Subject: Walk-behind vacuum robots for setting glass

Dear design team,

We hire out glazing machines to facade contractors and need a new battery-driven vacuum lifting robot that one person steers on foot. We would take about 200 a year. Each goes to a different crew every week or two, so it has to protect an unpractised operator from his own mistakes.

It must pick up a pane, travel with it over unpaved site ground without putting feet down, and set it in a facade or overhead. We need 600 kg close in and 300 kg at full reach. Full reach means 1.4 m ahead of the machine's front at chest height and, closer in, an upright pane centred 3.2 m above the ground or a ceiling pane at 3.7 m. The pane must face forwards, upwards or to either side and turn a full circle in its own plane. It must also move 80 mm sideways without moving the wheels. The smallest full-load pane is 1.8 by 1.2 m.

The machine has to pass a 1.5 m site gate and weigh no more than 2,000 kg. Unladen, it should climb a 10 % ramp, and its travel speed should be about 4 km/h. A day's work is twelve panes, each fetched from 50 m away, with overnight charging from 110 or 230 V site sockets. It stands out in rain and dust, and a puncture must not stop it.

The vacuum grip must meet EN 13155: it holds twice the load at the alarm limit. If any one pump or hose fails, the pane must stay up until it can be set down.

We understand you weld, machine, fold, cut, paint and assemble in house, and buy in castings, forgings, mouldings, gears, hydraulics and electrics as firms in your trade do.

Regards,
Fleet purchasing

## Design

**1. What a 600 kg pane does to the machine**

The pane weighs 5.9 kN. With the boom in and level, the cup faces stand 1,085 mm ahead of the front axle. With it out they stand 1,845 mm ahead. The panes' tipping moments are 600 x 1.085 = 651 kg m and 300 x 1.845 = 554 kg m. Running out also carries the boom's tip and head, an estimated 300 kg, 0.76 m forward, which adds 228 kg m to the far case. So the light, far pane governs balance and the boom's overlap; the heavy, close one governs the lift.

**2. Balance on wheels, because feet would stand in the way**

Front stabilisers would have to reach under the pane, and the machine could not drive with them down. I use counterweights. Eight 55 mm steel plates of about 70 kg hang at the tail, centred 1.29 m behind the front axle: 563 x 1.29 = 726 kg m, to which the rest of the chassis adds. Placed 0.8 m behind it, they would need about 910 kg for the same moment, and the machine would pass 2,000 kg.

**3. A boom that shortens for heavy panes**

A fixed boom of full length would hold 600 kg where this one holds 300 kg. That asks 300 x 1.845 / 1.29 = 429 kg more ballast, about 2,180 kg in all. So a 140 x 80 x 8 tube slides 760 mm in a 160 x 100 x 6 tube, both S355.

- At the lift cylinder's lug the close pane bends the outer tube with 5.9 x 2.025 = 11.9 kN m. On 122,000 mm³ that is 98 MPa, before the boom's own weight.
- Fully out, 427 mm remains between the two sets of acetal pads. Steel shims behind the mouth pads set the play.

**4. Lifting, and stopping before it tips**

One cylinder of 70 mm bore gives 69 kN at 180 bar. Its lever is 0.43 m with the boom level, so it gives 30 kN m against 14.5 kN m from the close pane. At the ends of its -22 to 62° travel it still gives 25 and 21 kN m.

Its foot pin measures the load. With the boom level or higher, a limiter trips at 47 kN with the boom in and at 40 kN with it out. The boom and head add an estimated 5.8 kN m to the close pane's 14.5 and 8.0 to the far one's 9.5, so the rated panes press with 20.3 / 0.43 = 47 kN and 17.5 / 0.43 = 41 kN: these trips would stop them. I estimate tipping at 56 kN.

At the lowest boom angle the lever shrinks to 0.364 m, and the rated panes press on the pin with about 19.7 / 0.364 = 54 kN and 16.9 / 0.364 = 46 kN. Fixed trips that pass them when level could still stop them there. So the limiter sits on the boom's right pivot plate, has an inclinometer and, below level, trips on moment, force times lever: at 47 x 0.43 = 20 kN m and 40 x 0.43 = 17 kN m. Tipping takes 56 x 0.43 = 24 kN m. All four trips must be set higher, between the rated panes and tipping, once the boom and head are weighed.

**5. From upright to overhead**

The head tilts through 180°. A cylinder acting straight on the wrist would lose its lever within that travel. A rocker and a curved link carry the motion round instead. With the head in line the pull gives 54.8 kN x 0.15 m = 8.2 kN m; the pane asks 5.9 x 0.62 = 3.7 kN m. At the upper end this falls to about 2.6 kN m, and at the lower end to 2.4 kN m.

**6. Facing sideways, turning and nudging**

- **Swing, 90° each way.** The pane stands 400 mm from the swing axis: 5.9 x 0.4 = 2.4 kN m, about 2.7 with the frame. A size 50 worm box bears about 46 N m here, so an 80:1 cycloidal reducer follows it: 46 x 80 x 0.8 = 2.94 kN m. The reducer's main bearing is also the joint's bearing.
- **Rotation, full circle.** A self-locking worm gearmotor and a 64:18 gear pair give about 450 N m. That holds a 600 kg pane gripped 75 mm off centre.
- **Side shift, 100 mm.** A carriage slides on two 40 mm chromed bars at the boom's tip, so only the carriage and head move. The bars stand 236 mm apart and take 5.9 x 1.12 / 0.236 = 28 kN each from the pane.

**7. Six cups, so that three can hold**

With four cups in two circuits, each circuit would hold the pane on a line and let it tip. Six give each circuit a triangle round the centre: one middle cup and the two outer cups opposite. Held flat on one circuit, the middle cup takes 2.9 kN and the others 1.5 kN each. Upright, only friction holds the pane: at 0.5, three 300 mm cups would carry 5.4 kN of its 5.9 kN. So the cups measure 350 mm. Each seals on 326 mm and holds 5.0 kN at -60 kPa.

The frame measures 1,650 x 1,060 mm over the cups and extends to 2,410 x 1,190 mm. Each circuit has its own pump, tank, check valve and alarm switch. Releasing takes two buttons held together.

**8. Soft ground and a 1.5 m gate**

Near tipping, almost all of 23 kN rests on the front axle. Twin foam-filled tyres cut that to about 6 kN each and measure 1,314 mm overall. A 3 kW transaxle drives them.

The rear wheels steer by hand through a tiller that folds back for more lever. Unladen they carry some 8 kN, so the hand force at standstill must be measured. Two folding outriggers carry casters 25 mm above the ground. They catch a lean and leave the weight on the driven wheels.

**9. Power and lines**

Two 12 V, 150 Ah batteries feed the drive, a 2 kW hydraulic pack and the head motors. Oil, vacuum and wires loop round the boom pivot, run in side trays and cross the telescope in two cable chains. Vacuum reaches the turning frame through its hollow spindle. The emergency stop cuts every drive but leaves the vacuum live.

**Making 200 a year**

- Chassis, boom and head plates: laser-cut S355, welded. Pin bores and bearing seats are finished in the weldment, so that they line up.
- Booms, column, outriggers and cup frame: sawn tube.
- Pins, kingpin and rear axle: turned 42CrMo4. Caps and rear hubs: turned C45.
- Hood and boxes: laser-cut, folded DC01.
- Gears: C45, hobbed to drawing by a gear maker. Pads: turned acetal.
- Bought: transaxle, wheels, casters, cylinders, power pack, valves, reducer, gearmotors, cups, vacuum units, batteries, controls, chains and bearings.

**Assembly and service**

1. Weld, bore, blast and paint.
2. Fit transaxle, wheels, kingpin, steering arm and outriggers.
3. Hang the counterweights before any boom goes on. Each has a thread for a lifting eye.
4. Fit lift cylinder, deck, batteries and boxes.
5. Join the booms on the bench, then pin them to the column. Fit the tiller.
6. Add carriage, tilt linkage, swing body and cup frame.
7. Lay the lines, bleed, test and close the hood.

With the hood and their brackets off, the batteries lift straight out. To change the reducer, draw out the vacuum tubes, unplug the rotation motor, take off the swing gearmotor, the centring sleeve and the carrier's screws, draw the swing body out of its fork and unscrew the upper lug.

**Check against the brief**

- 600 kg in, 300 kg out: the arm is sized for both with the boom level, but the limiter's 47 and 40 kN leave the panes' 47 and 41 kN no room: missed until its trips are raised; stability to be tested. At the lowest boom angle the panes ask about 19.7 and 16.9 kN m of the limiter's 20 and 17, so full loads can't be counted on there either. On a 10 % slope the limiter misjudges the lever by up to 9 %: nose downhill, with the boom at its lowest, it reckons with 0.33 m instead of 0.364 m and trips late; what that leaves against tipping is to be tested.
- Reach ahead: met, 1,573 mm from the hood's nose with the boom level.
- Upright pane centre: met, 3,600 mm, though the glass then stands only 70 mm ahead of the hood's nose; at 3,200 mm it stands about 690 mm ahead. Ceiling pane: met, 4,220 mm.
- Facing and turning: angles met. Near the upper tilt stop the cylinder cannot raise 600 kg with the boom low, so the boom has to go up first; facing straight up takes it to 35° anyway.
- Sideways travel: met, 100 mm.
- Smallest pane: met, 1,650 x 1,060 mm over the cups.
- Gate: met, 1,314 mm with outriggers folded and the cup frame turned on end.
- Mass: met, 1,750 kg.
- Speed: met, 5 km/h.
- Ramp: about 2.2 kN needed with rolling drag. The axle gives 1.9 kN continuously and 4.9 kN at peak, so short ramps only: how long the motor bears 2.2 kN must come from its maker before release; grip to be tested.
- Twelve panes: 1.2 km at 5 km/h and 150 A takes 36 Ah, and three minutes of hydraulics a pane at 105 A takes 63 Ah. That is about 100 of 150 Ah, without vacuum, head motors and controls, and at such currents lead-acid batteries give less than their rating; to be worked out from their discharge curves and tested.
- Charging: met, 20 A from 110 to 240 V restores that overnight, in 100 x 1.2 / 20 = 6 hours plus the final taper.
- Rain, dust and punctures: foam-filled tyres cannot go flat; sealing to be tested.
- EN 13155: held flat, 30 / 5.9 = 5.1 times, met. Upright at a friction of 0.5 it is 30 x 0.5 / 5.9 = 2.5 times, met for dry glass only: twice takes a friction of 0.39, which wet glass has yet to show; 300 mm cups would give 1.8 times, enough for about 550 kg.
- One circuit lost: met flat. Upright at a friction of 0.5, three cups hold 15 x 0.5 = 7.5 kN against 5.9 kN: met at that friction; wet glass is to be tested. If an oil hose fails, the valves on the cylinders hold the arm.
- Protection from mistakes: the load limiter and vacuum alarm block lifting and extending; to be tested with operators.
- Other trade-offs: the casters' 25 mm clearance will catch on ruts, even folded, so travel over unpaved ground is missed so far. They must ride higher; how high they can stand and still stop a lean in time has to be worked out, then tested with a pane. The swing drive has only some 9 % in hand, on assumed efficiencies, so it must first prove itself with a full pane overhead. The arm has no encoders, so the operator places the pane by eye. The rear axle and its wheel bearings have little in hand against side blows and must be tested.

**Open points**

The model that follows doesn't have these yet, and they hold up its release:

- more room under the casters
- limiter trips that let the rated panes pass

design.py (build123d, millimetres) builds the pieces and their assembly, and ends with product, the parts list, where each made piece names the folder of its shop programs. Its other words: bodies: what moves as one, the first standing still; joins: how the copies of a body hold; joints: a tree, each at 0 in the pose drawn; stops: copies that meet at the end of a range; loops: pins that close a linkage; couples: gears, screws, belts and cables; rolls: how it runs on the floor; cables: drawn only; order: each copy with the way it comes from, and how far; show: about six seconds of the product at work; along: threaded on before the wire is fixed; carries: the load of its use; yearly: how many are made in a year; spec: the ratings, loads, sizes and flows of such a product; drives: what moves each axis; tools: tool points with their payload; unit: two parts of one bought reducer or screw. Part 1 of 5:

FILE: design.py
"""Six-cup rough-terrain glazing robot: 600 kg with the boom in, 300 kg with it out.

The chassis is drawn in the product's frame (x toward the tail, origin under the front axle).
The booms are drawn in BOOM (x along the boom, y to the left, z above it, origin on the pivot),
the head in HEAD (x toward the glass, z along the swing axis, origin on the wrist pin).
"""
from functools import cache
from math import acos, asin, atan2, cos, degrees, dist, hypot, pi, radians, sin, tan

from build123d import *


X, Y, Z = Vector(1, 0, 0), Vector(0, 1, 0), Vector(0, 0, 1)
SIDES = (-1, 1)

# ---- Pose and ranges
LIFT, LIFT_RANGE = 60, (-22, 62)  # boom above level
TILT, TILT_RANGE = 30, (-125, 55)  # head above the boom's line; the cylinder's stroke ends before the middle cup arm reaches the telescope's rod
TELE_STROKE, SHIFT_STROKE = 760, 100
SWING, STEER, TILLER_FOLD = 90, 90, 50

# ---- Wheels: 205/50-10 tyres on five M12 bolts, pitch circle 112
TYRE_R, TYRE_W, RIM_R, RIM_W, DISC_T = 226, 196, 127, 160, 6
WHEEL_BORE, WHEEL_PCD, WHEEL_BOLTS, HUB_D = 76, 112, 5, 140
WHEELBASE, TWIN_Y, REAR_Y = 1545, (350, 560), 150
SPACER_L = TWIN_Y[1] - TWIN_Y[0] - DISC_T
REAR_HUB_Y, REAR_HUB_L, REAR_FLANGE_T = 115, 70, 14
WHEEL_BEARING = (30, 62, 16)  # 6206
SEAT_GRIP = 0.04  # the P7 seats of the bearing cups

# ---- Chassis
FLOOR_Z, FLOOR_T, PANEL_Y, PANEL_T, ARCH_R = 150, 8, 320, 6, 250
FLOOR_TOP, TUB_Y = FLOOR_Z + FLOOR_T, PANEL_Y - PANEL_T
NOSE_X, BULKHEAD_X, BULKHEAD_T = -270, 260, 10
SILL_Z, SILL_END, FLOOR_END = 195, 1080, 1170
PIVOT, LEAN = (1375, 1240), 15
COLUMN_W, COLUMN_H, COLUMN_WALL, COLUMN_TOP = 200, 90, 8, 46
SPINE_Y, SPINE_T, SPINE_Z = COLUMN_H / 2, 25, 300  # spine's height
TAIL_Y, TAIL_X, TAIL_Z, TAIL_T = SPINE_Y + SPINE_T, 1658, (490, 685), 10
WEIGHT_T, WEIGHTS, WEIGHT_BARS, WEIGHT_BAR_Z, WEIGHT_BAR_D = 55, 4, (1310, 1610), 585, 40
WEIGHT_EYE_X = 1294  # an M12 hole for a lifting eye, over each plate's centre of gravity
WEIGHT_Y = TAIL_Y + WEIGHTS * WEIGHT_T
HANGER_Y, HANGER_T, SEAT_Z, SEAT_T, SEAT_BOLTS = 200, 20, 278, 16, (60, 26)
LIFT_FOOT = (863, 215)  # on the line of the cylinder
LOAD_LIMITS, KEEPER = (40, 47), 42  # kN on the foot pin, boom out and in: level, 300 kg out give 36, 600 kg in give 43, and it tips at 56; its keeper screw
LOAD_MOMENTS = (17, 20)  # kN m about the boom's pivot, the limits below level, where the cylinder's lever shrinks
MAINS_INLET, EARTH_STUD = (485, 590), (435, 590)  # in the right side panel, ahead of the battery's way out
HOSE_NOTCH = (95, 235, 695)  # from y, to y, floor z
BULKHEAD_HOLE, DRAINS = (0, 370, 80), [(x, s * 95, 20) for x in (330, 520, 720) for s in SIDES]  # for the motor's cables, and for rain

# ---- Hood: facets as (slope, length) from the rear, measured inside
HOOD_T, HOOD_REAR, HOOD_FLAT, HOOD_CHAMFER, HOOD_DEPTH, HOOD_FLAP = 2, (1140, 750), 250, 33, 83, 100
HOOD_FACETS = ((0, 585), (6, 250), (18, 215), (28, 240))
HOOD_NOSE_SLOPE, HOOD_SLOT = 39, (335, 110)
HOOD_SCREWS, HOOD_SCREW_DEPTH = ((0, 77), (0, 565), (3, 24), (4, 228)), 70  # facet, distance along it

# ---- Under the hood
BATTERY, BATTERY_X, BATTERY_Y = (329, 181, 255), 807.5, 218.5  # BCI GC12, without its terminals; they lift straight out, with 4 to 6 of play all round
MAT_T, MAT_INSET = 10, 12  # the mats keep them above the floor's welds
DECK_Z, DECK_T, DECK_STEP, DECK_END, DECK_LIP, DECK_SLOT, DECK_HOLE = 430, 4, (637, 123), 950, 50, (737, 110), (523, 0, 40)  # from DECK_STEP on it lies between the batteries
DECK_TOP, DECK_FRONT_Y, FOOT_T = DECK_Z + DECK_T, 230, 5
WALL_Y, WALL_T, WALL_END, WALL_SCREWS = 116, 12, 970, (770, 930)  # the walls that carry the deck's tail
BRACKET_BOLTS, BRACKET_BOLT_Z, BRACKET_L, BRACKET_W = (805, 890), 461, 200, 124  # each bracket holds a battery down and carries a pump
BRACKET_X, BRACKET_Z = sum(BRACKET_BOLTS) / 2, FLOOR_TOP + MAT_T + BATTERY[2]
PUMP_IN, PUMP_STUDS = 74, [(-85, -30), (85, 30)]
DECK_UNITS = {  # places on the deck, and the screws about each place
    "Power pack": ([(390, 0)], [(x, y) for x in (-100, 100) for y in (-150, 150)]),
    "Controller": ([(640, -62)], [(-85, -50), (85, 50)]),
    "Charger": ([(640, 62)], [(-85, 50), (85, -50)]),
    "Vacuum tank": ([(572, -246), (572, 246)], [(-52, -52), (52, 52)]),
    "Vacuum valve": ([(572, -155), (572, 155)], [(-48, 0), (48, 0)]),
    "Contactor": ([(784, 83)], [(-38, 0), (38, 0)]),
    "Fuse block": ([(890, 83)], [(-48, 0), (48, 0)]),
    "Head driver": ([(784, -83), (890, -83)], [(-38, 0), (38, 0)]),
}

# ---- Boxes on the column
BOX_X, BOX_Z, BOX_W, BOX_H, BOX_D, BOX_T, BOX_LIP = 1286, 905, 276, 300, 158, 2, 22
BOX_BOLTS = [(x, y) for x in (-45, 45) for y in (-70, 70)]
LID_SCREWS = [(x * (BOX_W / 2 - 15), y) for x in SIDES for y in (-130, 0, 130)]
BOX_WINDOW, BOX_WINDOW_OUT = (220, 116, 20), 78  # the opening in its floor
GASKET_T, LID_GAP, LID_R = 3, 2, 4  # foam, and what the lid leaves of it
GASKET_WINDOW = (BOX_W - 2 * BOX_LIP, BOX_H - 24, 6)
ENTRY_CABLES = {"left pump": 6, "left block": 8, "load": 6, "contactor": 6, "starter": 6, "controller": 6, "minus": 6,
                "joysticks": 10, "boom": 5, "right pump": 6, "right block": 8, "feed": 6, "alarm feed": 4}  # their diameters
ENTRY = dict(zip(ENTRY_CABLES, [(x, y) for y in (-18, 18) for x in range(-84, 85, 28)]))  # their holes in the plate that closes the control box's floor
JOYSTICKS = [(x, 55) for x in (-68, 0, 68)]  # along the box, out from its back
PANEL_UNITS = {"Stop button": [(-80, 55)], "Key switch": [(-20, 55)], "Battery gauge": [(35, 55)], "Main switch": [(90, 55)], "Release button": [(-111, 115), (111, 115)],
               "Grip button": [(-74, 115)], "Vacuum lamp": [(-37, 115), (0, 115)], "Alarm lamp": [(37, 115)], "Overload lamp": [(74, 115)]}
PANEL_SPOTS = [p for places in PANEL_UNITS.values() for p in places]
THROTTLE_Z, THROTTLE_OUT, THROTTLE_PITCH, THROTTLE_SCREW = -40, 85, 34, 58
BOARD, BOARD_HOLES, STANDOFF_H = (220, 110, 1.6), [(x, y) for x in (-105, 0, 105) for y in (-50, 50)], 12
BOARD_PLUGS = {"left vacuum": (-76, 10), "right vacuum": (-31, 10), "boom": (17, 5), "load": (38, 5), "drives": (60, 4), "supply": (85, 4),
               "joysticks": (-72, 12), "lamps": (-26, 8), "buttons": (24, 6), "panel": (56, 6)}  # place, poles
PLUG_H = STANDOFF_H + BOARD[2] + 4

# ---- Steering
HOUSING_D, HOUSING_Z, KING_BEARING, SEAL = 88, (480, 695), (45, 75, 20), (55, 75, 8)  # 32009
KINGPIN_D, KINGPIN_Z, AXLE_D, KING_END = 70, (188, 476), 40, 30
PEG_D, PEG_Z, PEG_DEPTH, STOP_D, STOP_Y = 20, 462, 28, 20, 56
ARM_Z, ARM_T, EAR_Y, EAR_T = 697, 20, 9, 8
STEERING_HUB_D, STEERING_HUB_L = 56, 46
TILLER_PIVOT, TILLER_X, TILLER_Z, TILLER_TUBE = (1642, 775), 1700, (895, 1370), 40
TILLER_STOP_R, TILLER_STOP_ANGLE, STOP_SLEEVE_D = 40, 212, 16
EAR_BORE = 16.5  # the tiller's M16 bolt turns in it
TILLER_FOOT_T, TILLER_LAP = 6, 60  # a plate is welded along each side of the tube
SPRING_EYES, SPRING_PIN_D = ((TILLER_X - TILLER_PIVOT[0], 165), (34, -30)), 8  # about the pivot, on the tiller and on the ears: 500 N lift it with 19 to 22 N m

# ---- Outriggers
LEG_X, LEG_HINGE_Y, LEG_END, LEG_Z, LEG_TUBE, LEG_LOCK, LEG_PLATE_T = 412, 370, 965, 191, 60, 52, 10
CASTER_Y, CASTER_R, CASTER_TRAIL, CASTER_PLATE, CASTER_BOLT, LEG_FOOT_T = 920, 50, 32, 96, 38, 12
CASTER_CLEAR = 25  # the casters only catch a lean, and leave the weight on the driven wheels
LEG_WALL, LEG_PIN_D, LEG_BOSS_D, LEG_SLEEVE_D, LOCK_HOLE = 5, 25, 38, 25, 16.5
LEG_STOP = (LEG_X - LEG_TUBE / 2 - STOP_D / 2, LEG_HINGE_Y + 37)
RIB_H, RIB_X = 82, (LEG_X, DECK_STEP[0] - LEG_PLATE_T / 2)  # the batteries stand behind the second pair
CASTER_TOP, CASTER_Z = LEG_Z - LEG_TUBE / 2 - LEG_FOOT_T, CASTER_CLEAR + CASTER_R

# ---- Booms
BOOM_Z, OUTER, INNER = 195, (160, 100, 6), (140, 80, 8)  # depth, width, wall
OUTER_ENDS, OUTER_MITRE, INNER_ENDS = (-145, 1215), 25, (670, 1985)
LUG_Y, LUG_T = OUTER[1] / 2, 12
LIFT_EYE, TELE_FOOT, TELE_EYE, LIFTING_EYE = (435, -25), (135, 48), (1938, 48), (440, 340)
COLLAR_L, COLLAR_T, COVER_T, COVER_SCREW = 120, 12, 15, (40, 36)
PAD_D, PAD_PITCH, PAD_PLAY, PAD_SPIGOT, TAIL_PAD_X = 45, 60, 0.4, 25, 728  # pairs: in line above and below, over each other at the sides, where they stop the roll
SHIM_D, SHIM_T = 44, 2  # behind each pad at the mouth; the pads at the tail are faced to suit the outer tube
COLLAR_X = OUTER_ENDS[1] - COLLAR_L / 2
LIMITER_AT, LIMITER_SCREWS, LIMITER_PLUGS, LIMITER_OUT = (85, 195), [(-32, 0), (32, 0)], (-14, 14), 34  # on the right pivot plate
SENSOR_X, SENSOR_D, NIPPLE_D, FINE_PITCH = 190, 18, 8, 1  # a grease nipple on the left; facing it, the sensor that sees the inner tube while the boom is in
TRAY_ENDS, TRAY_W, TRAY_H, TRAY_Z, TRAY_T, TRAY_CLAMP = (130, 1212), 90, 82, 108, 3, (255, 160)
CHAIN_Y, CHAIN_W, CHAIN_H, CHAIN_PITCH, CHAIN_SCREWS = 120, 52, 36, 48, (-6.5, 6.5)
CHAIN_END, CHAIN_PIN, CHAIN_LUG_T, CHAIN_LINKS, CHAIN_AT_REST = (1950, 292), 12, 16, {1: 31, -1: 29}, 2  # the first links never leave the tray
TURN_Y, TURN_Z, TURN_AHEAD = 72, 211, 55  # the lines rise beside the chain, and loop down into its foot on a radius of 47

# ---- Side shift
BACK_T, BACK_Z, END_Y, END_T = 20, (20, 345), 130, 16
SHIFT_X, GUIDE_Z, GUIDE_D, SHIFT_BOLT, HOSE_CLAMP = 2100, (BOOM_Z - 118, BOOM_Z + 118), 39.9, 27, (2132, 263)
WEB_X, SHIFT_PORT = 2150, 28  # the ports stand apart by more than an elbow sweeps

# ---- Tilt linkage
WRIST, ROCKER_PIVOT, TRUNNION = (2600, 140), (2372, 167), (2140, 445)
CRANK, ROCKER_L, LINK_L, LINK_BOW, LINK_W = (30, 120), 285, 345, 65, 62  # CRANK: the link's pin on the knuckle
INSIDE_Y, LINK_Y, LINK_T = 30.5, 15, 15  # faces of rocker and knuckle plates, and of the link's
TRUNNION_D, TRUNNION_T, TRUNNION_PCD = 76, 12, 54

# ---- Cylinders: outside, bore, rod
LIFT_SIZE, TELE_SIZE, TILT_SIZE, SHIFT_SIZE = (82, 70, 45), (60, 50, 30), (82, 70, 32), (50, 40, 25)
LIFT_GLAND, TELE_GLAND, TILT_TAIL, SHIFT_FLANGE, TAIL_EYE = 781, 940, 410, 30, (0, -394)  # TAIL_EYE: the right chain's pin

# ---- Pins and PTFE-lined ISO 3547 bushes (bore, outside, length under the flange, flange)
BIG_PIN, SMALL_PIN, PIN_PLAY, CAP_D, SMALL_CAP_D, CAP_T = 40, 30, 0.05, 50, 40, 7
BIG_BUSH, SMALL_BUSH, BUSH_FLANGE = (40, 44, 24, 53), (30, 34, 14, 42), 2
BOSS_D, ROCKER_BOSS_D, BOSS_L = 64, 54, 2 * (LUG_Y - BUSH_FLANGE) - 1
SLEEVE_L = 2 * (END_Y - BUSH_FLANGE) - SHIFT_STROKE

# ---- Swing and rotation
SWING_X, SWING_LUG_R, SWING_T, FACE_X, FORK_T, LUG_HOLE = 220, 111, 15, 90, 25, (165, 0, 40)  # the hole takes the vacuum tubes to the spindle
# A sealed cycloidal reducer is the swing's bearing and last stage: the lugs clamp its case, the forks hold its carrier
CASE_D, CASE_T, CASE_PILOT, CASE_PCD, CASE_SCREWS = 221, 25, 186, 204, 16
SWING_WORM, SWING_RATIO, REDUCER_NM = 150, 80, 3060
CARRIER_D, CARRIER_L, CARRIER_PCD, CARRIER_PILOT, SPIGOT_L, RECESS = 160, 80, 130, 60, 4, 10
SWING_RIB, SWING_RIB_Y, SWING_RIB_SCREWS = (100, 50), 60, (135, 180)
FORK_LOW, FORK_Z = -CARRIER_L / 2 - FORK_T, CARRIER_L / 2 + SPIGOT_L + 1  # the undersides of the forks; the carrier slides in over its spigot
FORK_OUT = FORK_Z + FORK_T
GEARBOX_H, GEARBOX_BORE, GEARBOX_BOLTS = 85, 25, [(x, y) for x in (-42, 42) for y in (-42, 42)]  # worm box of size 50
ROTATION_BOLTS = [(x, y) for x in (-42, 6) for y in (-42, 42)]
DISC_X, DRUM_D, DRUM_T, DRUM_L = 430, 320, 4, 50
MODULE, WHEEL_TEETH, PINION_TEETH, GEAR_W, GEAR_PCD, BACKLASH, PINION_ANGLE = 3, 64, 18, 30, 140, 0.2, 10
SPINDLE_BEARING, SPINDLE_BORE, FRAME_HUB_D, FRAME_HUB_X = (50, 80, 20), 24, 100, (458, 572)  # 32010
SPINDLE_SEAL, SEAL_ROOM = (62, 80, 8), 10  # a lip seal outside each bearing keeps its grease in and the weather out

# ---- Cup frame
FRAME_X, FRAME_TUBE, RAIL_Z, RAIL_END, RUNGS = 540, 60, 170, 605, (-470, -170, 170, 470)
CENTRE_PLATE, CENTRE_T, BAR_Y, BAR_END = 400, 12, 650, 500
SLIDER_TUBE, SLIDER_L, SLIDER_PITCH, SLIDER_HOLES, FRAME_PIN_Y, SOCKET = 50, 605, 95, 5, 520, (70, 80)
FRAME_PLAY, KEEP_Y, KEEP_D, KEEP_SLOT = 1, 560, 10, 13  # a side, tube in tube; a pin through the rail runs in the slider's slots and keeps it in
CUP_D, CUP_FACE, CUP_HOLES, CUP_Z, CUP_EAR = 350, 620, (290, 355, 420), 355, (30.2, 10)
GAUGE, MANIFOLD_Z, MANIFOLD_SCREW, MANIFOLD_H = (545, -85, 238), 95, 42, 42  # the second circuit's gauge lies opposite
TUBE_HOLE, TUBE_LANE, RUNG_WALL, BAR_HOLE = 10, 10, 3, 14  # both circuits pass through the rungs side by side
FRAME_BACK = FRAME_X - FRAME_TUBE / 2

# ---- ISO metric threads: pitch, clearance hole, across flats, hexagon head, nut
PITCH = {3: 0.5, 5: 0.8, 6: 1, 8: 1.25, 10: 1.5, 12: 1.75, 16: 2}
CLEAR = {3: 3.4, 5: 5.5, 6: 6.6, 8: 9, 10: 11, 12: 13, 16: 17}
HEXAGON = {5: (8, 3.5, 4.7), 6: (10, 4, 5.2), 8: (13, 5.3, 6.8), 10: (16, 6.4, 8.4), 12: (18, 7.5, 10.8), 16: (24, 10, 14.8)}
CLINCH = {5: (6.4, 8.7, 2), 6: (8.7, 11, 4)}  # self-clinching nuts: hole, body, height
LOCK_WASHER = {6: (6.5, 10.8, 1.8), 8: (8.7, 13.5, 2.5), 12: (13, 19.5, 2.5)}  # DIN 25201 wedge-locking pairs: bore, outside, thickness


# ======================================================================== places

def at(origin, z=Z, x=None):
    return Location(Plane(origin, x_dir=x, z_dir=z))


def upright(y):
    """A plate drawn in side view, with its underside at y and its thickness toward -y."""
    return Pos(0, y, 0) * Rot(90, 0, 0)


def pair(inner, t):
    return [upright(-inner), upright(inner + t)]


def across(x):
    """A plate drawn in end view, with its thickness toward +x."""
    return at((x, 0, 0), X, Y)


def beside(point, y, way):
    """On an axis across the machine through a point of the side view."""
    return at((point[0], y, point[1]), Y * way, X)


def polar(r, angle, centre=(0, 0)):
    return centre[0] + r * cos(radians(angle)), centre[1] + r * sin(radians(angle))


def circle_of(d, count, start=0):
    return [polar(d / 2, start + 360 * k / count) for k in range(count)]


def bearing_to(a, b):
    return degrees(atan2(b[1] - a[1], b[0] - a[0]))


def aimed(a, b):
    """At a in the side view, with z toward b and y across the machine."""
    return Pos(a[0], 0, a[1]) * Rot(0, 90 - bearing_to(a, b), 0)


def spot(frame, x=0, y=0, z=0):
    return (frame * Pos(x, y, z)).position


def way(frame, v):
    return spot(frame, *v) - spot(frame)


def column_x(z, face=0):
    """The column's middle (0), front (-1) or rear face (1) at a height."""
    return PIVOT[0] + (z - PIVOT[1]) * tan(radians(LEAN)) + face * COLUMN_W / 2 / cos(radians(LEAN))


def lift_eye(angle):
    return polar(hypot(*LIFT_EYE), 180 - angle - bearing_to((0, 0), LIFT_EYE), PIVOT)


def crank_pin(angle):
    return polar(hypot(*CRANK), angle + bearing_to((0, 0), CRANK), WRIST)


def rocker_pin(angle):
    span = dist(ROCKER_PIVOT, crank_pin(angle))
    opening = degrees(acos((ROCKER_L**2 + span**2 - LINK_L**2) / (2 * ROCKER_L * span)))
    return polar(ROCKER_L, bearing_to(ROCKER_PIVOT, crank_pin(angle)) + opening, ROCKER_PIVOT)


@cache
def chain_pins(side):
    """The pins of a cable chain in the boom's side view, from its foot in the tray to its moving end."""
    floor = TRAY_Z + TRAY_T + CHAIN_H / 2
    tail = spot(aimed(TRUNNION, rocker_pin(TILT)), TAIL_EYE[0], 0, TAIL_EYE[1])
    corners_, radii = {1: ([CHAIN_END, (1330, 412), (830, 412), (830, floor)], [2200, 135, 135]), -1: ([(tail.X, tail.Z), (1200, 512), (780, 445), (780, floor)], [2500, 160, 135])}[side]
    with BuildLine() as line:
        FilletPolyline(*corners_, (TRAY_ENDS[1], floor), radius=radii)
    track, run, pins = line.wire(), 0, [corners_[0]]
    for _ in range(CHAIN_LINKS[side]):
        point = pins[-1]
        while abs(short := CHAIN_PITCH - dist(point, pins[-1])) > 1e-4:
            run += short
            point = tuple(track @ (run / track.length))[:2]
        pins.append(point)
    return pins[::-1]


BOOM = Pos(PIVOT[0], 0, PIVOT[1]) * Rot(0, LIFT, 0) * Rot(0, 0, 180)
HEAD = BOOM * Pos(WRIST[0], 0, WRIST[1]) * Rot(0, -TILT, 0)
COLUMN = Pos(PIVOT[0], 0, PIVOT[1]) * Rot(0, LEAN, 0)
LIFT_RAM = aimed(LIFT_FOOT, lift_eye(LIFT))
TELE_RAM = BOOM * aimed(TELE_FOOT, TELE_EYE)
TILT_RAM = BOOM * aimed(TRUNNION, rocker_pin(TILT))
SHIFT_RAM = BOOM * beside((SHIFT_X, BOOM_Z), END_Y + END_T, -1)
ROCKER = BOOM * aimed(ROCKER_PIVOT, rocker_pin(TILT))
LINK = BOOM * aimed(rocker_pin(TILT), crank_pin(TILT))
PINION_AT = polar(MODULE * (WHEEL_TEETH + PINION_TEETH) / 2, 270 - PINION_ANGLE)  # in the disc's plane: y, z
SWING_DRIVE = HEAD * Pos(SWING_X, 0, FORK_OUT)
ROTATION_DRIVE = HEAD * at((DISC_X, *PINION_AT), -X, -Z)
BOXES = [beside((BOX_X, BOX_Z), -TAIL_Y, -1), at((BOX_X, TAIL_Y, BOX_Z), Y, -X)]  # valve box, control box


# ======================================================================== features

def corners(*points):
    """An outline through corners (x, y) or (x, y, radius)."""
    with BuildSketch() as s:
        Polygon(*[p[:2] for p in points], align=None)
        for x, y, *r in points:
            if r:
                fillet(s.vertices().sort_by_distance((x, y, 0))[0], r[0])
    return s.sketch


def symmetric(*half):
    """An outline from its half on +x."""
    return corners(*half, *[(-x, *rest) for x, *rest in reversed(half)])


def wrapped(*circles):
    """An outline drawn anticlockwise round circles (x, y, r): r = 0 is a corner, r < 0 a hollow."""
    normals = [bearing_to(a, b) - 90 + degrees(asin((a[2] - b[2]) / dist(a[:2], b[:2]))) for a, b in zip(circles, circles[1:] + circles[:1])]
    with BuildSketch() as s:
        with BuildLine():
            for k, c in enumerate(circles):
                start, end, after = normals[k - 1], normals[k], circles[(k + 1) % len(circles)]
                if c[2]:
                    sweep = (end - start) % 360 if c[2] > 0 else -((start - end) % 360)
                    ThreePointArc(*[polar(c[2], start + sweep * f, c) for f in (0, 0.5, 1)])
                Line(polar(c[2], end, c), polar(after[2], end, after))
        make_face()
    return s.sketch


def oblong(w, h, r=0, centre=(0, 0)):
    return corners(*[(centre[0] + i * w / 2, centre[1] + j * h / 2, *[r] * bool(r)) for i, j in ((-1, -1), (1, -1), (1, 1), (-1, 1))])


def plate(outline, t, holes=(), cuts=()):
    """Flat work from z = 0 to t, with round holes (x, y, d) and other cut-outs."""
    with BuildPart() as p:
        with BuildSketch():
            add(outline)
            for x, y, d in holes:
                with Locations((x, y)):
                    Circle(d / 2, mode=Mode.SUBTRACT)
            for cut in cuts:
                add(cut, mode=Mode.SUBTRACT)
        extrude(amount=t)
    return p.part


def revolved(*points):
    """A body of revolution about z, from corners (r, z) or (r, z, radius)."""
    section = corners(*points)
    with BuildPart() as p:
        with BuildSketch(Plane.XZ):
            add(section)
        revolve(axis=Axis.Z)
    return p.part


def contour(steps, edge, inside=False):
    """The (r, z) line of steps (diameter, length) from z = 0, with a chamfer on each edge that stands out."""
    points, z, s = [], 0, -1 if inside else 1
    for k, (d, length) in enumerate(steps):
        before, after = (not 0 <= j < len(steps) or s * (d - steps[j][0]) > 0 for j in (k - 1, k + 1))
        lead = [min(edge, abs(d - steps[j][0]) / 2) if 0 <= j < len(steps) else edge for j in (k - 1, k + 1)]
        points += [(d / 2 - s * lead[0], z), (d / 2, z + lead[0])] if before else [(d / 2, z)]
        z += length
        points += [(d / 2, z - lead[1]), (d / 2 - s * lead[1], z)] if after else [(d / 2, z)]
        points = [p for j, p in enumerate(points) if not j or dist(p, points[j - 1]) > 1e-6]
    return points


def turned(outside, inside=(), edge=1):
    """Round work along z from its steps (diameter, length), with lead-in chamfers."""
    line = contour(outside, edge)
    return revolved(*line, *(contour(inside, edge, True)[::-1] if inside else [(0, line[-1][1]), (0, 0)]))


def reamed(d, depth):
    """A blind reamed hole below z = 0, with its drill's point."""
    r = d / 2 - 0.2
    return revolved((0, 0), (d / 2, 0), (d / 2, -depth), (r, -depth), (0, -depth - 0.6 * r))


def tapped(d, depth):
    """A blind thread below z = 0, drilled three pitches deeper."""
    core, end = (d - PITCH[d]) / 2, depth + 3 * PITCH[d]
    return revolved((0, 0), (d / 2, 0), (d / 2, -depth), (core, -depth), (core, -end), (0, -end - 0.6 * core))


def rod(d, length, place=Location()):
    """A plain round from its place along z."""
    return place * Solid.make_cylinder(d / 2, length)


def block(x, y, z, r=0):
    """A block between (from, to) on each axis, with its upright edges rounded."""
    return Pos(0, 0, z[0]) * plate(oblong(x[1] - x[0], y[1] - y[0], r, (sum(x) / 2, sum(y) / 2)), z[1] - z[0])


def built(adds, cuts=()):
    with BuildPart() as p:
        add(adds)
        if cuts:
            add(cuts, mode=Mode.SUBTRACT)
    return p.part


def hollow_section(w, h, wall, length, start=0, mitre=0, holes=()):
    """EN 10219 tube along z from start, whose cut there leans by mitre. holes: (axis, z, d) or (axis, z, d, aside), through both walls."""
    with BuildPart() as p:
        with BuildSketch(Plane.XY.offset(start - w * bool(mitre))):
            RectangleRounded(w, h, 2 * wall)
            RectangleRounded(w - 2 * wall, h - 2 * wall, wall, mode=Mode.SUBTRACT)
        extrude(amount=length + w * bool(mitre))
        if mitre:
            split(bisect_by=Plane((0, 0, start), z_dir=(-tan(radians(mitre)), 0, 1)))
        for axis, z, d, *aside in holes:
            with Locations(at(Z * z + Z.cross(axis) * sum(aside), axis)):
                Cylinder(d / 2, 2 * max(w, h), mode=Mode.SUBTRACT)
    return p.part


def keyway(bore, width, depth):
    """The outline of a DIN 6885 keyway on the +x side of a bore."""
    return oblong(bore / 2 + depth, width, centre=((bore / 2 + depth) / 2, 0))


def keyseat(d, z, length):
    """A seat for an 8 x 7 key on the +x side of a shaft."""
    with BuildPart() as p:
        with BuildSketch(Plane((d / 2 - 4, 0, z), x_dir=Z, z_dir=X)):
            SlotOverall(length, 8)
        extrude(amount=5)
    return p.part


def gear_teeth(teeth):
    """The rising flank of an involute tooth of 20 degrees, as (radius, degrees off its middle)."""
    pitch = MODULE * teeth / 2
    base, tip, root = pitch * cos(radians(20)), pitch + MODULE, pitch - 1.25 * MODULE
    involute = lambda r: degrees(tan(a := acos(min(base / r, 1))) - a)
    thick, low = MODULE * pi / 2 - BACKLASH, max(base, root)
    return [(r, degrees(thick / 2 / pitch) + involute(pitch) - involute(r)) for r in (root, low, (low + tip) / 2, tip)]


def gear_outline(teeth):
    """The first tooth stands on +x."""
    root, *flank = gear_teeth(teeth)
    with BuildSketch() as s:
        with BuildLine():
            for a in [360 * k / teeth for k in range(teeth)]:
                for side in SIDES:
                    ThreePointArc(*[polar(r, a + side * half) for r, half in flank])
                    if root != flank[0]:
                        Line(*[polar(r, a + side * half) for r, half in (root, flank[0])])
                Line(*[polar(flank[-1][0], a + side * flank[-1][1]) for side in SIDES])
                Line(polar(root[0], a + root[1]), polar(root[0], a + 360 / teeth - root[1]))
        make_face()
    return s.sketch


# ---- Sheet metal: every bend folds up, on an inside radius of one thickness

K_FACTOR = 0.38


def allowance(angle, t):
    return radians(angle) * t * (1 + K_FACTOR)


def gain(angle, t):
    """What a leg, measured inside to the sharp corner, gains in the flat up to the bend's line."""
    return allowance(angle, t) / 2 - t * tan(radians(angle / 2))


def folded(flat, t, base, bends):
    """The flat, folded up along bends (from, to, angle); the panel that holds base stays where it is."""
    zones = [Pos((Vector(a) + Vector(b)) / 2) * Rot(0, 0, bearing_to(a, b)) * Face.make_rect(dist(a, b), allowance(angle, t)) for a, b, angle in bends]
    panels = list(flat.cut(*zones).faces())
    strips = [(strip, bend) for zone, bend in zip(zones, bends) for strip in (flat & zone).faces()]
    todo, solids = [(min(panels, key=lambda f: f.distance_to(Vector(base))), Location())], []
    while todo:
        panel, place = todo.pop()
        panels.remove(panel)
        solids.append(place * Solid.extrude(panel, Z * t))
        for strip, bend in [s for s in strips if s[0].distance_to(panel) < 1e-4]:
            strips.remove((strip, bend))
            along = (Vector(bend[1]) - Vector(bend[0])).normalized()
            root = min((e for e in strip.edges() if abs(e.tangent_at().dot(along)) > 0.999), key=lambda e: panel.distance_to(e.center()))
            out = (strip.center() - root.center()).normalized()
            hinge = Axis(root.center() + Z * 2 * t, out.cross(Z))
            solids.append(place * Solid.revolve(Face.extrude(root, Z * t), bend[2], hinge))
            turn = Pos(hinge.position) * Location((0, 0, 0), hinge.direction, bend[2]) * Pos(-hinge.position)
            todo.append((min(panels, key=lambda f: f.distance_to(strip.center())), place * turn * Pos(-out * allowance(bend[2], t))))
    return built(solids)


def blank(outlines, holes=(), cuts=()):
    with BuildSketch() as s:
        add(outlines)
        for x, y, d in holes:
            with Locations((x, y)):
                Circle(d / 2, mode=Mode.SUBTRACT)
        for cut in cuts:
            add(cut, mode=Mode.SUBTRACT)
    return s.sketch.face()


# ======================================================================== chassis

def hood_ridge():
    """The corners of the hood's inner top line, each with the slope and length of the facet ahead of it."""
    point, rows = HOOD_REAR, []
    for slope, length in HOOD_FACETS:
        rows.append((point, slope, length))
        point = polar(length, 180 + slope, point)
    return rows + [(point, HOOD_NOSE_SLOPE, (point[0] - NOSE_X) / cos(radians(HOOD_NOSE_SLOPE)))]


def under_hood(facet, along, depth):
    point, slope, _ = hood_ridge()[facet]
    return polar(depth, 270 + slope, polar(along, 180 + slope, point))


HOOD_DROP = (PANEL_Y - HOOD_FLAT) * tan(radians(HOOD_CHAMFER))
HOOD_SCREW_SPOTS = [under_hood(facet, along, HOOD_SCREW_DEPTH) for facet, along in HOOD_SCREWS]


def hood_mitres():
    """How far a wing's edge runs forward for each mm of depth, at the rear and front of each facet."""
    slopes = [slope for _, slope, _ in hood_ridge()]
    halves = [tan(radians(b - a) / 2) for a, b in zip(slopes, slopes[1:])]
    return list(zip([tan(radians(LEAN)), *halves], [*[-h for h in halves], tan(radians(HOOD_NOSE_SLOPE))]))


def hood_sheet():
    """One blank: a faceted top with a notched wing on each side of each facet."""  # the notches, which the maker welds up and dresses, stay open
    t, ridge, skirt = HOOD_T, hood_ridge(), 90 - HOOD_CHAMFER
    folds = [b[1] - a[1] for a, b in zip(ridge, ridge[1:])] + [90 - HOOD_NOSE_SLOPE]
    y1 = HOOD_FLAT + gain(HOOD_CHAMFER, t)
    y2 = y1 + gain(HOOD_CHAMFER, t) + HOOD_DROP / sin(radians(HOOD_CHAMFER)) + gain(skirt, t)
    skirt_y = lambda depth: y2 + gain(skirt, t) + depth - HOOD_DROP
    root, z1, z2 = y1 - 2 * t, allowance(HOOD_CHAMFER, t) / 2, allowance(skirt, t) / 2
    # a wing's edge: flat y, depth, gap to the mitre
    edge = [(root, 0, 1.5), (y1 + z1, 0, 1.5), (y2 - z2, HOOD_DROP + 1, 0.3), (y2 + z2, HOOD_DROP + 1, 0.3), (skirt_y(HOOD_DEPTH), HOOD_DEPTH, 0.3)]
    x, half, cross, starts = 0, [], [], []
    for (_, _, length), fold, (rear, front) in zip(ridge, folds, hood_mitres()):
        starts.append(x)
        half += [(x + gap + depth * rear, y) for y, depth, gap in edge]
        half += [(x + length - gap - 1.5 * (front > 0) + depth * front, y) for y, depth, gap in reversed(edge)]
        x += length + gain(fold, t)
        cross.append(((x, -root), (x, root), fold))
        x += gain(fold, t)
    half.append((x + HOOD_FLAP, root, 10))
    outline = corners(*half, *[(p[0], -p[1], *p[2:]) for p in reversed(half)])
    holes = [(starts[facet] + along, s * skirt_y(HOOD_SCREW_DEPTH), CLEAR[6]) for facet, along in HOOD_SCREWS for s in SIDES]
    wings = [((0, s * y), (x + HOOD_FLAP, s * y), angle) for y, angle in ((y2, skirt), (y1, HOOD_CHAMFER)) for s in SIDES]
    return blank(outline, holes, [oblong(2 * HOOD_SLOT[0], HOOD_SLOT[1], 40)]), t, (HOOD_SLOT[0] + 50, 0), wings + cross[::-1]


def make_hood():
    return folded(*hood_sheet())


def side_panel(more=()):
    depth, ridge, mitres = HOOD_DROP + 4, hood_ridge(), hood_mitres()
    top = [under_hood(k, depth * rear, depth) for k, (rear, _) in enumerate(mitres)]
    nose = under_hood(len(ridge) - 1, ridge[-1][2] + depth * mitres[-1][1], depth)
    outline = corners((NOSE_X, FLOOR_Z), (SILL_END, FLOOR_Z), (SILL_END, SILL_Z), (column_x(SILL_Z, -1), SILL_Z), (column_x(top[0][1], -1), top[0][1]), *top[1:], nose)
    holes = [(0, TYRE_R, 2 * ARCH_R), *[(*p, 6) for p in HOOD_SCREW_SPOTS], *[(x, BRACKET_BOLT_Z, CLEAR[8]) for x in BRACKET_BOLTS]]
    return plate(outline, PANEL_T, [*holes, *more])


def make_side_panel():
    return side_panel()


def make_inlet_panel():
    """The right side panel. The mains stay here, away from the control box."""
    return side_panel([(*MAINS_INLET, PANEL_D + 0.5), (*EARTH_STUD, 6)])


SILL = ((SILL_END, TUB_Y), (FLOOR_END, TAIL_Y + 10))


def make_floor():
    half = [(BULKHEAD_X, TUB_Y), *SILL, (column_x(FLOOR_TOP, 1) + 8, TAIL_Y + 10)]
    return plate(corners(*half, *[(x, -y) for x, y in reversed(half)]), FLOOR_T, DRAINS)


def make_sill():
    return plate(oblong(dist(*SILL) - 4, SILL_Z - FLOOR_TOP), PANEL_T)


def make_frame_plate():
    """Spine, foot of the column and tail beam in one."""
    low, high, front = TAIL_Z[0] + TAIL_T, TAIL_Z[1] - TAIL_T, BULKHEAD_X + BULKHEAD_T
    outline = corners((front, FLOOR_TOP), (column_x(FLOOR_TOP, 1), FLOOR_TOP), (column_x(low, 1), low, 20), (TAIL_X - TAIL_T, low), (TAIL_X - TAIL_T, high),
                      (column_x(high, -1), high), (column_x(SPINE_Z, -1), SPINE_Z, 100), (front, SPINE_Z))
    return plate(outline, SPINE_T, [(*LIFT_FOOT, BIG_PIN), (LIFT_FOOT[0], LIFT_FOOT[1] + KEEPER, 8), *[(x, WEIGHT_BAR_Z, WEIGHT_BAR_D + 0.3) for x in WEIGHT_BARS]])


COLUMN_FOOT = (FLOOR_TOP - PIVOT[1]) / cos(radians(LEAN))
COLUMN_SECTION = (COLUMN_W, COLUMN_H, COLUMN_WALL, COLUMN_TOP - COLUMN_FOOT, COLUMN_FOOT, LEAN)


def make_column():
    return hollow_section(*COLUMN_SECTION, holes=[(Y, 0, BOSS_D)])


def make_column_cap():
    return plate(oblong(COLUMN_W - 8, COLUMN_H - 8, 12), 4)


PIVOT_BOSS = ([(BOSS_D - 0.3, BOSS_L)], [(BIG_BUSH[1], BOSS_L)])


def make_pivot_boss():
    return turned(*PIVOT_BOSS)


def tail_plate(front, holes=()):
    return plate(oblong(TAIL_X - front, 2 * TAIL_Y, centre=((TAIL_X + front) / 2 - WHEELBASE, 0)), TAIL_T, [(0, 0, HOUSING_D + 0.4), *holes])


def make_tail_top():
    return tail_plate(round(column_x(TAIL_Z[1], 1) + 1))


def make_tail_bottom():
    return tail_plate(round(column_x(TAIL_Z[0], 1) + 25))


def make_tail_end():
    return plate(oblong(2 * TAIL_Y, TAIL_Z[1] - TAIL_Z[0] - 2 * TAIL_T), TAIL_T)


def make_bulkhead():
    outline = symmetric((TUB_Y, FLOOR_TOP), (TUB_Y, 560))
    return plate(outline, BULKHEAD_T, [BULKHEAD_HOLE, *[(s * DECK_FRONT_Y, DECK_TOP + DECK_LIP / 2, 8) for s in SIDES]])


def make_nose_plate():
    return plate(symmetric((TUB_Y, FLOOR_Z), (TUB_Y, 355), (HOOD_FLAT - 5, 405)), PANEL_T)


def up_the_wall(z):
    return (z - FLOOR_TOP) / cos(radians(LEAN))


def make_rear_wall():
    up = up_the_wall
    top, (y0, y1, notch) = HOOD_REAR[1] - 4, HOSE_NOTCH
    outline = corners((TAIL_Y, 0), (TUB_Y, 0), (TUB_Y, up(top - HOOD_DROP + 3)), (HOOD_FLAT - 2, up(top)), (y1, up(top)), (y1, up(notch), 12), (y0, up(notch), 12), (y0, up(top)), (TAIL_Y, up(top)))
    return plate(outline, PANEL_T)


def make_axle_hanger():
    low, front = SEAT_Z + SEAT_T, NOSE_X + PANEL_T
    return plate(corners((front, low), (120, low, 40), (BULKHEAD_X, 190), (BULKHEAD_X, 520), (60, 480, 100), (front, 350)), HANGER_T)


SEAT_HOLES = [(i * SEAT_BOLTS[0], j * SEAT_BOLTS[1]) for i in SIDES for j in SIDES]


def make_axle_seat():
    return plate(oblong(160, 88, 8), SEAT_T, [(*p, 12) for p in SEAT_HOLES])


def make_floor_rib():
    """The front pair carries the outriggers on to the spine."""
    return plate(oblong(TUB_Y - TAIL_Y, RIB_H), LEG_PLATE_T)


def make_leg_plate():
    """Hinge hole at the origin, lock holes for the spread and the folded leg."""
    back = PANEL_Y - LEG_HINGE_Y
    outline = symmetric((78, back), (78, 14, 20), (22, LEG_LOCK + 26, 20))
    return plate(outline, LEG_PLATE_T, [(0, 0, LEG_PIN_D), *[(*polar(LEG_LOCK, a), LOCK_HOLE) for a in (0, 90, 180)]])


def make_box_mount():
    return plate(oblong(124, 180, 10), SPINE_T, [(*p, 8) for p in BOX_BOLTS])


def weight_blank():
    low, (under, top) = SILL_Z + 3, TAIL_Z
    outline = corners((column_x(low, -1) + 3, low), (1188, low, 10), (1266, under, 70), (TAIL_X, under, 8), (TAIL_X, top, 8), (column_x(top, -1) + 3, top))
    return plate(outline, WEIGHT_T, [(x, WEIGHT_BAR_Z, WEIGHT_BAR_D + 1) for x in WEIGHT_BARS])


WEIGHT_EYE, WEIGHT_EYE_L, WEIGHT_BAR_L = (WEIGHT_EYE_X, TAIL_Z[1], WEIGHT_T / 2), 24, WEIGHT_Y - SPINE_Y


def make_counterweight():
    return built(weight_blank(), [at(WEIGHT_EYE, Y) * tapped(12, WEIGHT_EYE_L)])


def make_weight_bar():
    return built(rod(WEIGHT_BAR_D, WEIGHT_BAR_L), [Pos(0, 0, WEIGHT_BAR_L) * tapped(10, 22)])


def wall_blank():
    """Its window lets the lift cylinder's pin out."""
    return plate(corners((DECK_STEP[0], FLOOR_TOP), (WALL_END, FLOOR_TOP), (WALL_END, DECK_Z), (DECK_STEP[0], DECK_Z)), WALL_T, cuts=[oblong(250, 210, 25, (BATTERY_X, 285))])


WALL_THREADS = [at((x, DECK_Z, WALL_T / 2), Y) for x in WALL_SCREWS]


def make_battery_wall():
    return built(wall_blank(), [p * tapped(6, 12) for p in WALL_THREADS])


def bracket_sheet():
    """Its flange lies on the side panel at y = 0. The slots let it be set down on the battery."""
    t, g = DECK_T, gain(90, DECK_T)
    line, up = g - t, lambda z: 2 * (g - t) + z - BRACKET_Z
    top = up(BRACKET_BOLT_Z + 20)
    slots = [oblong(CLEAR[8], 17, 4, (x - BRACKET_X, up(BRACKET_BOLT_Z))) for x in BRACKET_BOLTS]
    flat = blank(oblong(BRACKET_L, top + BRACKET_W, 8, (0, (top - BRACKET_W) / 2)), [(x, y - PUMP_IN, 6) for x, y in PUMP_STUDS], slots)
    return flat, t, (0, -PUMP_IN), [((-BRACKET_L / 2, line), (BRACKET_L / 2, line), 90)]


def make_battery_bracket():
    return folded(*bracket_sheet())


DECK_SCREWS = [(x + dx, y + dy) for places, screws in DECK_UNITS.values() for x, y in places for dx, dy in screws]
DECK_TAIL_SCREWS = [(x, s * WALL_Y) for s in SIDES for x in WALL_SCREWS]


def deck_sheet():
    t, g, side = DECK_T, gain(90, DECK_T), TUB_Y - 2
    front = BULKHEAD_X + BULKHEAD_T + t - g
    half = [(front - g - DECK_LIP + t, side, 8), (DECK_STEP[0], side, 8), (*DECK_STEP, 1), (DECK_END, DECK_STEP[1], 8)]
    outline = corners(*half, *[(x, -y, r) for x, y, r in reversed(half)])
    holes = [DECK_HOLE, *[(*p, CLINCH[6][0]) for p in DECK_SCREWS], *[(*p, CLEAR[6]) for p in DECK_TAIL_SCREWS], *[(front - g - DECK_LIP / 2, s * DECK_FRONT_Y, CLEAR[8]) for s in SIDES]]
    return blank(outline, holes, [oblong(2 * (DECK_END - DECK_SLOT[0]), DECK_SLOT[1], 25, (DECK_END, 0))]), t, (400, 0), [((front, -side), (front, side), 90)]


def make_deck():
    return folded(*deck_sheet())


def box_sheet(rear, top_holes, back_holes=()):
    """A box folded up from its back, with two lips for the lid. rear: the side (+x or -x) that faces the tiller."""  # its corners are welded up and dressed; the reliefs are drawn open
    t, g, z = BOX_T, gain(90, BOX_T), allowance(90, BOX_T) / 2
    w, h, deep = BOX_W / 2 - t, BOX_H / 2 - t, BOX_D - t
    x1, y1 = w + g, h + g
    x2 = x1 + 2 * g + deep - t
    out = lambda line, distance: line + g + distance - t  # a place on a wall, by its distance from the box's back
    quarter = [(x2 + g + BOX_LIP - t, h - 1), (x2 - z, h - 1), (x2 - z, h + t), (x1 + z + 1, h + t), (x1 + z + 1, y1 - z - 2), (x1 - z - 2, y1 - z - 2),
               (x1 - z - 2, y1 + z + 1), (w - 0.2, y1 + z + 1), (w - 0.2, y1 + g + deep)]
    outline = symmetric(*[(x, -y) for x, y in reversed(quarter)], *quarter)
    holes = [*[(*p, CLEAR[8]) for p in BOX_BOLTS], *back_holes, *[(rear * x, out(y1, o), 22.5) for x, o in top_holes],
             *[((1 if x > 0 else -1) * (x2 + g + w - abs(x)), y, CLINCH[5][0]) for x, y in LID_SCREWS],
             *[(rear * out(x1, THROTTLE_OUT + s * THROTTLE_SCREW), THROTTLE_Z, CLINCH[5][0]) for s in SIDES]]
    bends = [*[((s * x2, -h), (s * x2, h), 90) for s in SIDES], *[((-x1 + z + 1, s * y1), (x1 - z - 1, s * y1), 90) for s in SIDES], *[((s * x1, -y1 + z + 1), (s * x1, y1 - z - 1), 90) for s in SIDES]]
    return blank(outline, holes, [oblong(*BOX_WINDOW, (0, -out(y1, BOX_WINDOW_OUT)))]), t, (0, 0), bends


def valve_box_sheet():
    return box_sheet(1, JOYSTICKS)


def control_box_sheet():
    return box_sheet(-1, PANEL_SPOTS, [(*p, 4.2) for p in BOARD_HOLES])


def make_valve_box():
    return folded(*valve_box_sheet())


def make_control_box():
    return folded(*control_box_sheet())


def make_box_lid():
    return plate(oblong(BOX_W, BOX_H, LID_R), BOX_T, [(*p, CLEAR[5]) for p in LID_SCREWS])


def make_lid_gasket():
    return plate(oblong(BOX_W, BOX_H, LID_R), GASKET_T, [(*p, CLEAR[5]) for p in LID_SCREWS], [oblong(*GASKET_WINDOW)])


def make_relay_board():
    return plate(oblong(*BOARD[:2]), BOARD[2], [(*p, 3.2) for p in BOARD_HOLES])


# ======================================================================== wheels, steering and outriggers

WHEEL_HOLES = circle_of(WHEEL_PCD, WHEEL_BOLTS)
WHEEL_SPACER = ([(HUB_D, SPACER_L), (WHEEL_BORE - 0.2, DISC_T)], [(WHEEL_BORE, 10), (60, SPACER_L + DISC_T - 10)])


def make_wheel_spacer():
    return built(turned(*WHEEL_SPACER), [rod(CLEAR[12], SPACER_L, Pos(*p)) for p in WHEEL_HOLES])


REAR_FLANGE_AT = REAR_Y - DISC_T / 2 - REAR_FLANGE_T - REAR_HUB_Y
HUB_SEAT = (WHEEL_BEARING[1] - SEAT_GRIP / 2, WHEEL_BEARING[2])  # N7
REAR_HUB = ([(WHEEL_BORE, REAR_FLANGE_AT), (HUB_D, REAR_FLANGE_T), (WHEEL_BORE - 0.2, REAR_HUB_L - REAR_FLANGE_AT - REAR_FLANGE_T)],
            [HUB_SEAT, (55, REAR_HUB_L - 2 * WHEEL_BEARING[2]), HUB_SEAT])


def make_rear_hub():
    return built(turned(*REAR_HUB), [rod(12, REAR_FLANGE_T, Pos(*p, REAR_FLANGE_AT)) for p in WHEEL_HOLES])


AXLE_END = REAR_HUB_Y + REAR_HUB_L
AXLE_ARM = [(WHEEL_BEARING[0], REAR_HUB_L), (AXLE_D - 4, REAR_HUB_Y - KINGPIN_D / 2)]
REAR_AXLE = ([*AXLE_ARM, (AXLE_D + 0.05, KINGPIN_D), *AXLE_ARM[::-1]],)  # pressed into the kingpin


def make_rear_axle():
    return built(turned(*REAR_AXLE), [Pos(0, 0, 2 * AXLE_END) * tapped(10, 22), Rot(180, 0, 0) * tapped(10, 22)])


KING_SEATS = (HOUSING_Z[0] + 10, HOUSING_Z[1] - 10)  # the backs of the two cones
KINGPIN = ([(KINGPIN_D, KINGPIN_Z[1] - KINGPIN_Z[0] + 2), (SEAL[0], KING_SEATS[0] - KINGPIN_Z[1] - 2), (KING_BEARING[0], ARM_Z - 1 - KING_SEATS[0]), (KING_END, STEERING_HUB_L + 1)],)
KING_TOP = ARM_Z + STEERING_HUB_L - KINGPIN_Z[0]  # flush with the hub, so that the cap is drawn tight on it
KING_KEY = (KING_END, KING_TOP - STEERING_HUB_L / 2, 40)  # shaft, middle, length


def make_kingpin():
    return built(turned(*KINGPIN), [rod(AXLE_D, KINGPIN_D, beside((0, TYRE_R - KINGPIN_Z[0]), -KINGPIN_D / 2, 1)), keyseat(*KING_KEY),
                                    at((-KINGPIN_D / 2, 0, PEG_Z - KINGPIN_Z[0]), -X) * reamed(PEG_D, PEG_DEPTH), Pos(0, 0, KING_TOP) * tapped(10, 20)])


HOUSING_L, CUP_SEAT = HOUSING_Z[1] - HOUSING_Z[0], (KING_BEARING[1] - SEAT_GRIP, 10 + KING_BEARING[2])
KINGPIN_HOUSING = ([(HOUSING_D, HOUSING_L)], [CUP_SEAT, (67, HOUSING_L - 2 * CUP_SEAT[1]), CUP_SEAT])

def make_kingpin_housing():
    return turned(*KINGPIN_HOUSING)


SEAL_RING = ([(SEAL[0], ARM_Z - KING_SEATS[1])], [(KING_BEARING[0] + 0.1, ARM_Z - KING_SEATS[1])])


def make_seal_ring():
    """It is faced to suit, which sets the kingpin's bearings."""
    return turned(*SEAL_RING)


STOP_L = 36


def make_steering_stop():
    return built(rod(STOP_D, STOP_L))


STEERING_HUB = ([(STEERING_HUB_D - 0.3, STEERING_HUB_L)], [(KING_END, STEERING_HUB_L)])


def make_steering_hub():
    return built(turned(*STEERING_HUB), plate(keyway(KING_END, 8, 3.3), STEERING_HUB_L))


TILLER_STOP, EAR_REAR = polar(TILLER_STOP_R, TILLER_STOP_ANGLE), SPRING_EYES[1][0] + 16


def make_steering_arm():
    end = TILLER_PIVOT[0] - WHEELBASE + EAR_REAR + 6
    return plate(wrapped((0, 0, 42), (end - 8, -24, 8), (end - 8, 24, 8)), ARM_T, [(0, 0, STEERING_HUB_D)])


def make_tiller_ear():
    """About the tiller's pivot. The stop sleeve runs in the curved slot."""
    low = ARM_Z + ARM_T - TILLER_PIVOT[1]
    arc = [polar(TILLER_STOP_R, TILLER_STOP_ANGLE - TILLER_FOLD * f) for f in (0, 0.5, 1)]
    with BuildSketch() as slot:
        with BuildLine(mode=Mode.PRIVATE) as track:
            ThreePointArc(*arc)
        SlotArc(track.edge(), STOP_SLEEVE_D + 0.4)
    outline = wrapped((0, 0, 26), (*arc[2], 17), (-66, low, 0), (EAR_REAR, low, 0), (*SPRING_EYES[1], 14))
    return plate(outline, EAR_T, [(0, 0, EAR_BORE), (*SPRING_EYES[1], SPRING_PIN_D)], [slot.sketch])


def make_tiller_foot():
    """One side of the cranked foot, about its pivot. The gas spring lies between the two."""
    x, top, half = TILLER_X - TILLER_PIVOT[0], TILLER_Z[0] + TILLER_LAP - TILLER_PIVOT[1], TILLER_TUBE / 2
    outline = wrapped((*TILLER_STOP, 17), (0, 0, 32), (x - 10, 92, half + 10), (x + half, top, 0), (x - half, top, 0), (x - half - 20, 104, -20))
    return plate(outline, TILLER_FOOT_T, [(0, 0, CLEAR[16]), (*TILLER_STOP, CLEAR[10] - 0.5), (*SPRING_EYES[0], CLEAR[8])])


STOP_SLEEVE = ([(STOP_SLEEVE_D, TILLER_TUBE)], [(CLEAR[10] - 0.5, TILLER_TUBE)])


def make_stop_sleeve():
    """The stop bolt clamps it between the feet."""
    return turned(*STOP_SLEEVE, edge=0.5)


TILLER_L, TILLER_SCREW = TILLER_Z[1] - TILLER_Z[0], 60  # the head's screw, from the tube's top
TILLER_SECTION = (TILLER_TUBE, TILLER_TUBE, 2.5, TILLER_L)


def make_tiller_tube():
    return hollow_section(*TILLER_SECTION, holes=[(Y, z, CLEAR[8]) for z in (TILLER_PIVOT[1] + SPRING_EYES[0][1] - TILLER_Z[0], TILLER_L - TILLER_SCREW)])


LEG_HEEL = 30
LEG_SECTION = (LEG_TUBE, LEG_TUBE, LEG_WALL, LEG_END - LEG_HINGE_Y + LEG_HEEL, -LEG_HEEL)


def make_leg():
    return hollow_section(*LEG_SECTION, holes=[(Y, 0, LEG_BOSS_D), (Y, LEG_LOCK, LEG_SLEEVE_D)])


LEG_BOSS_L = LEG_TUBE + 1
LEG_BOSS = ([(LEG_BOSS_D - 0.3, LEG_BOSS_L)], [(LEG_PIN_D, LEG_BOSS_L)])


def make_leg_boss():
    return turned(*LEG_BOSS)


LEG_SLEEVE = ([(LEG_SLEEVE_D - 0.3, LEG_TUBE)], [(LOCK_HOLE, LEG_TUBE)])


def make_leg_sleeve():
    """It makes good the lock pin's holes, where the leg is bent hardest."""
    return turned(*LEG_SLEEVE, edge=0.5)


CASTER_HOLES = [(i * CASTER_BOLT, j * CASTER_BOLT) for i in SIDES for j in SIDES]


def make_leg_foot():
    return plate(oblong(CASTER_PLATE, CASTER_PLATE, 8), LEG_FOOT_T, [(*p, 8) for p in CASTER_HOLES])


def make_leg_stop():
    return built(rod(STOP_D, LEG_GRIP - 2 * LEG_PLATE_T))


def make_leg_end():
    return plate(oblong(LEG_TUBE - 4, LEG_TUBE - 4, 6), 4)


# ======================================================================== pins

def pin_steps(d, grip, head=CAP_D):
    return ([(head, CAP_T), (d - PIN_PLAY, grip)],)


def headed_pin(steps):
    """42CrMo4 as sold. Its head is at z = 0; a cap and a countersunk screw hold the other end."""
    return built(turned(*steps), [Pos(0, 0, sum(length for _, length in steps[0])) * tapped(10, 22)])
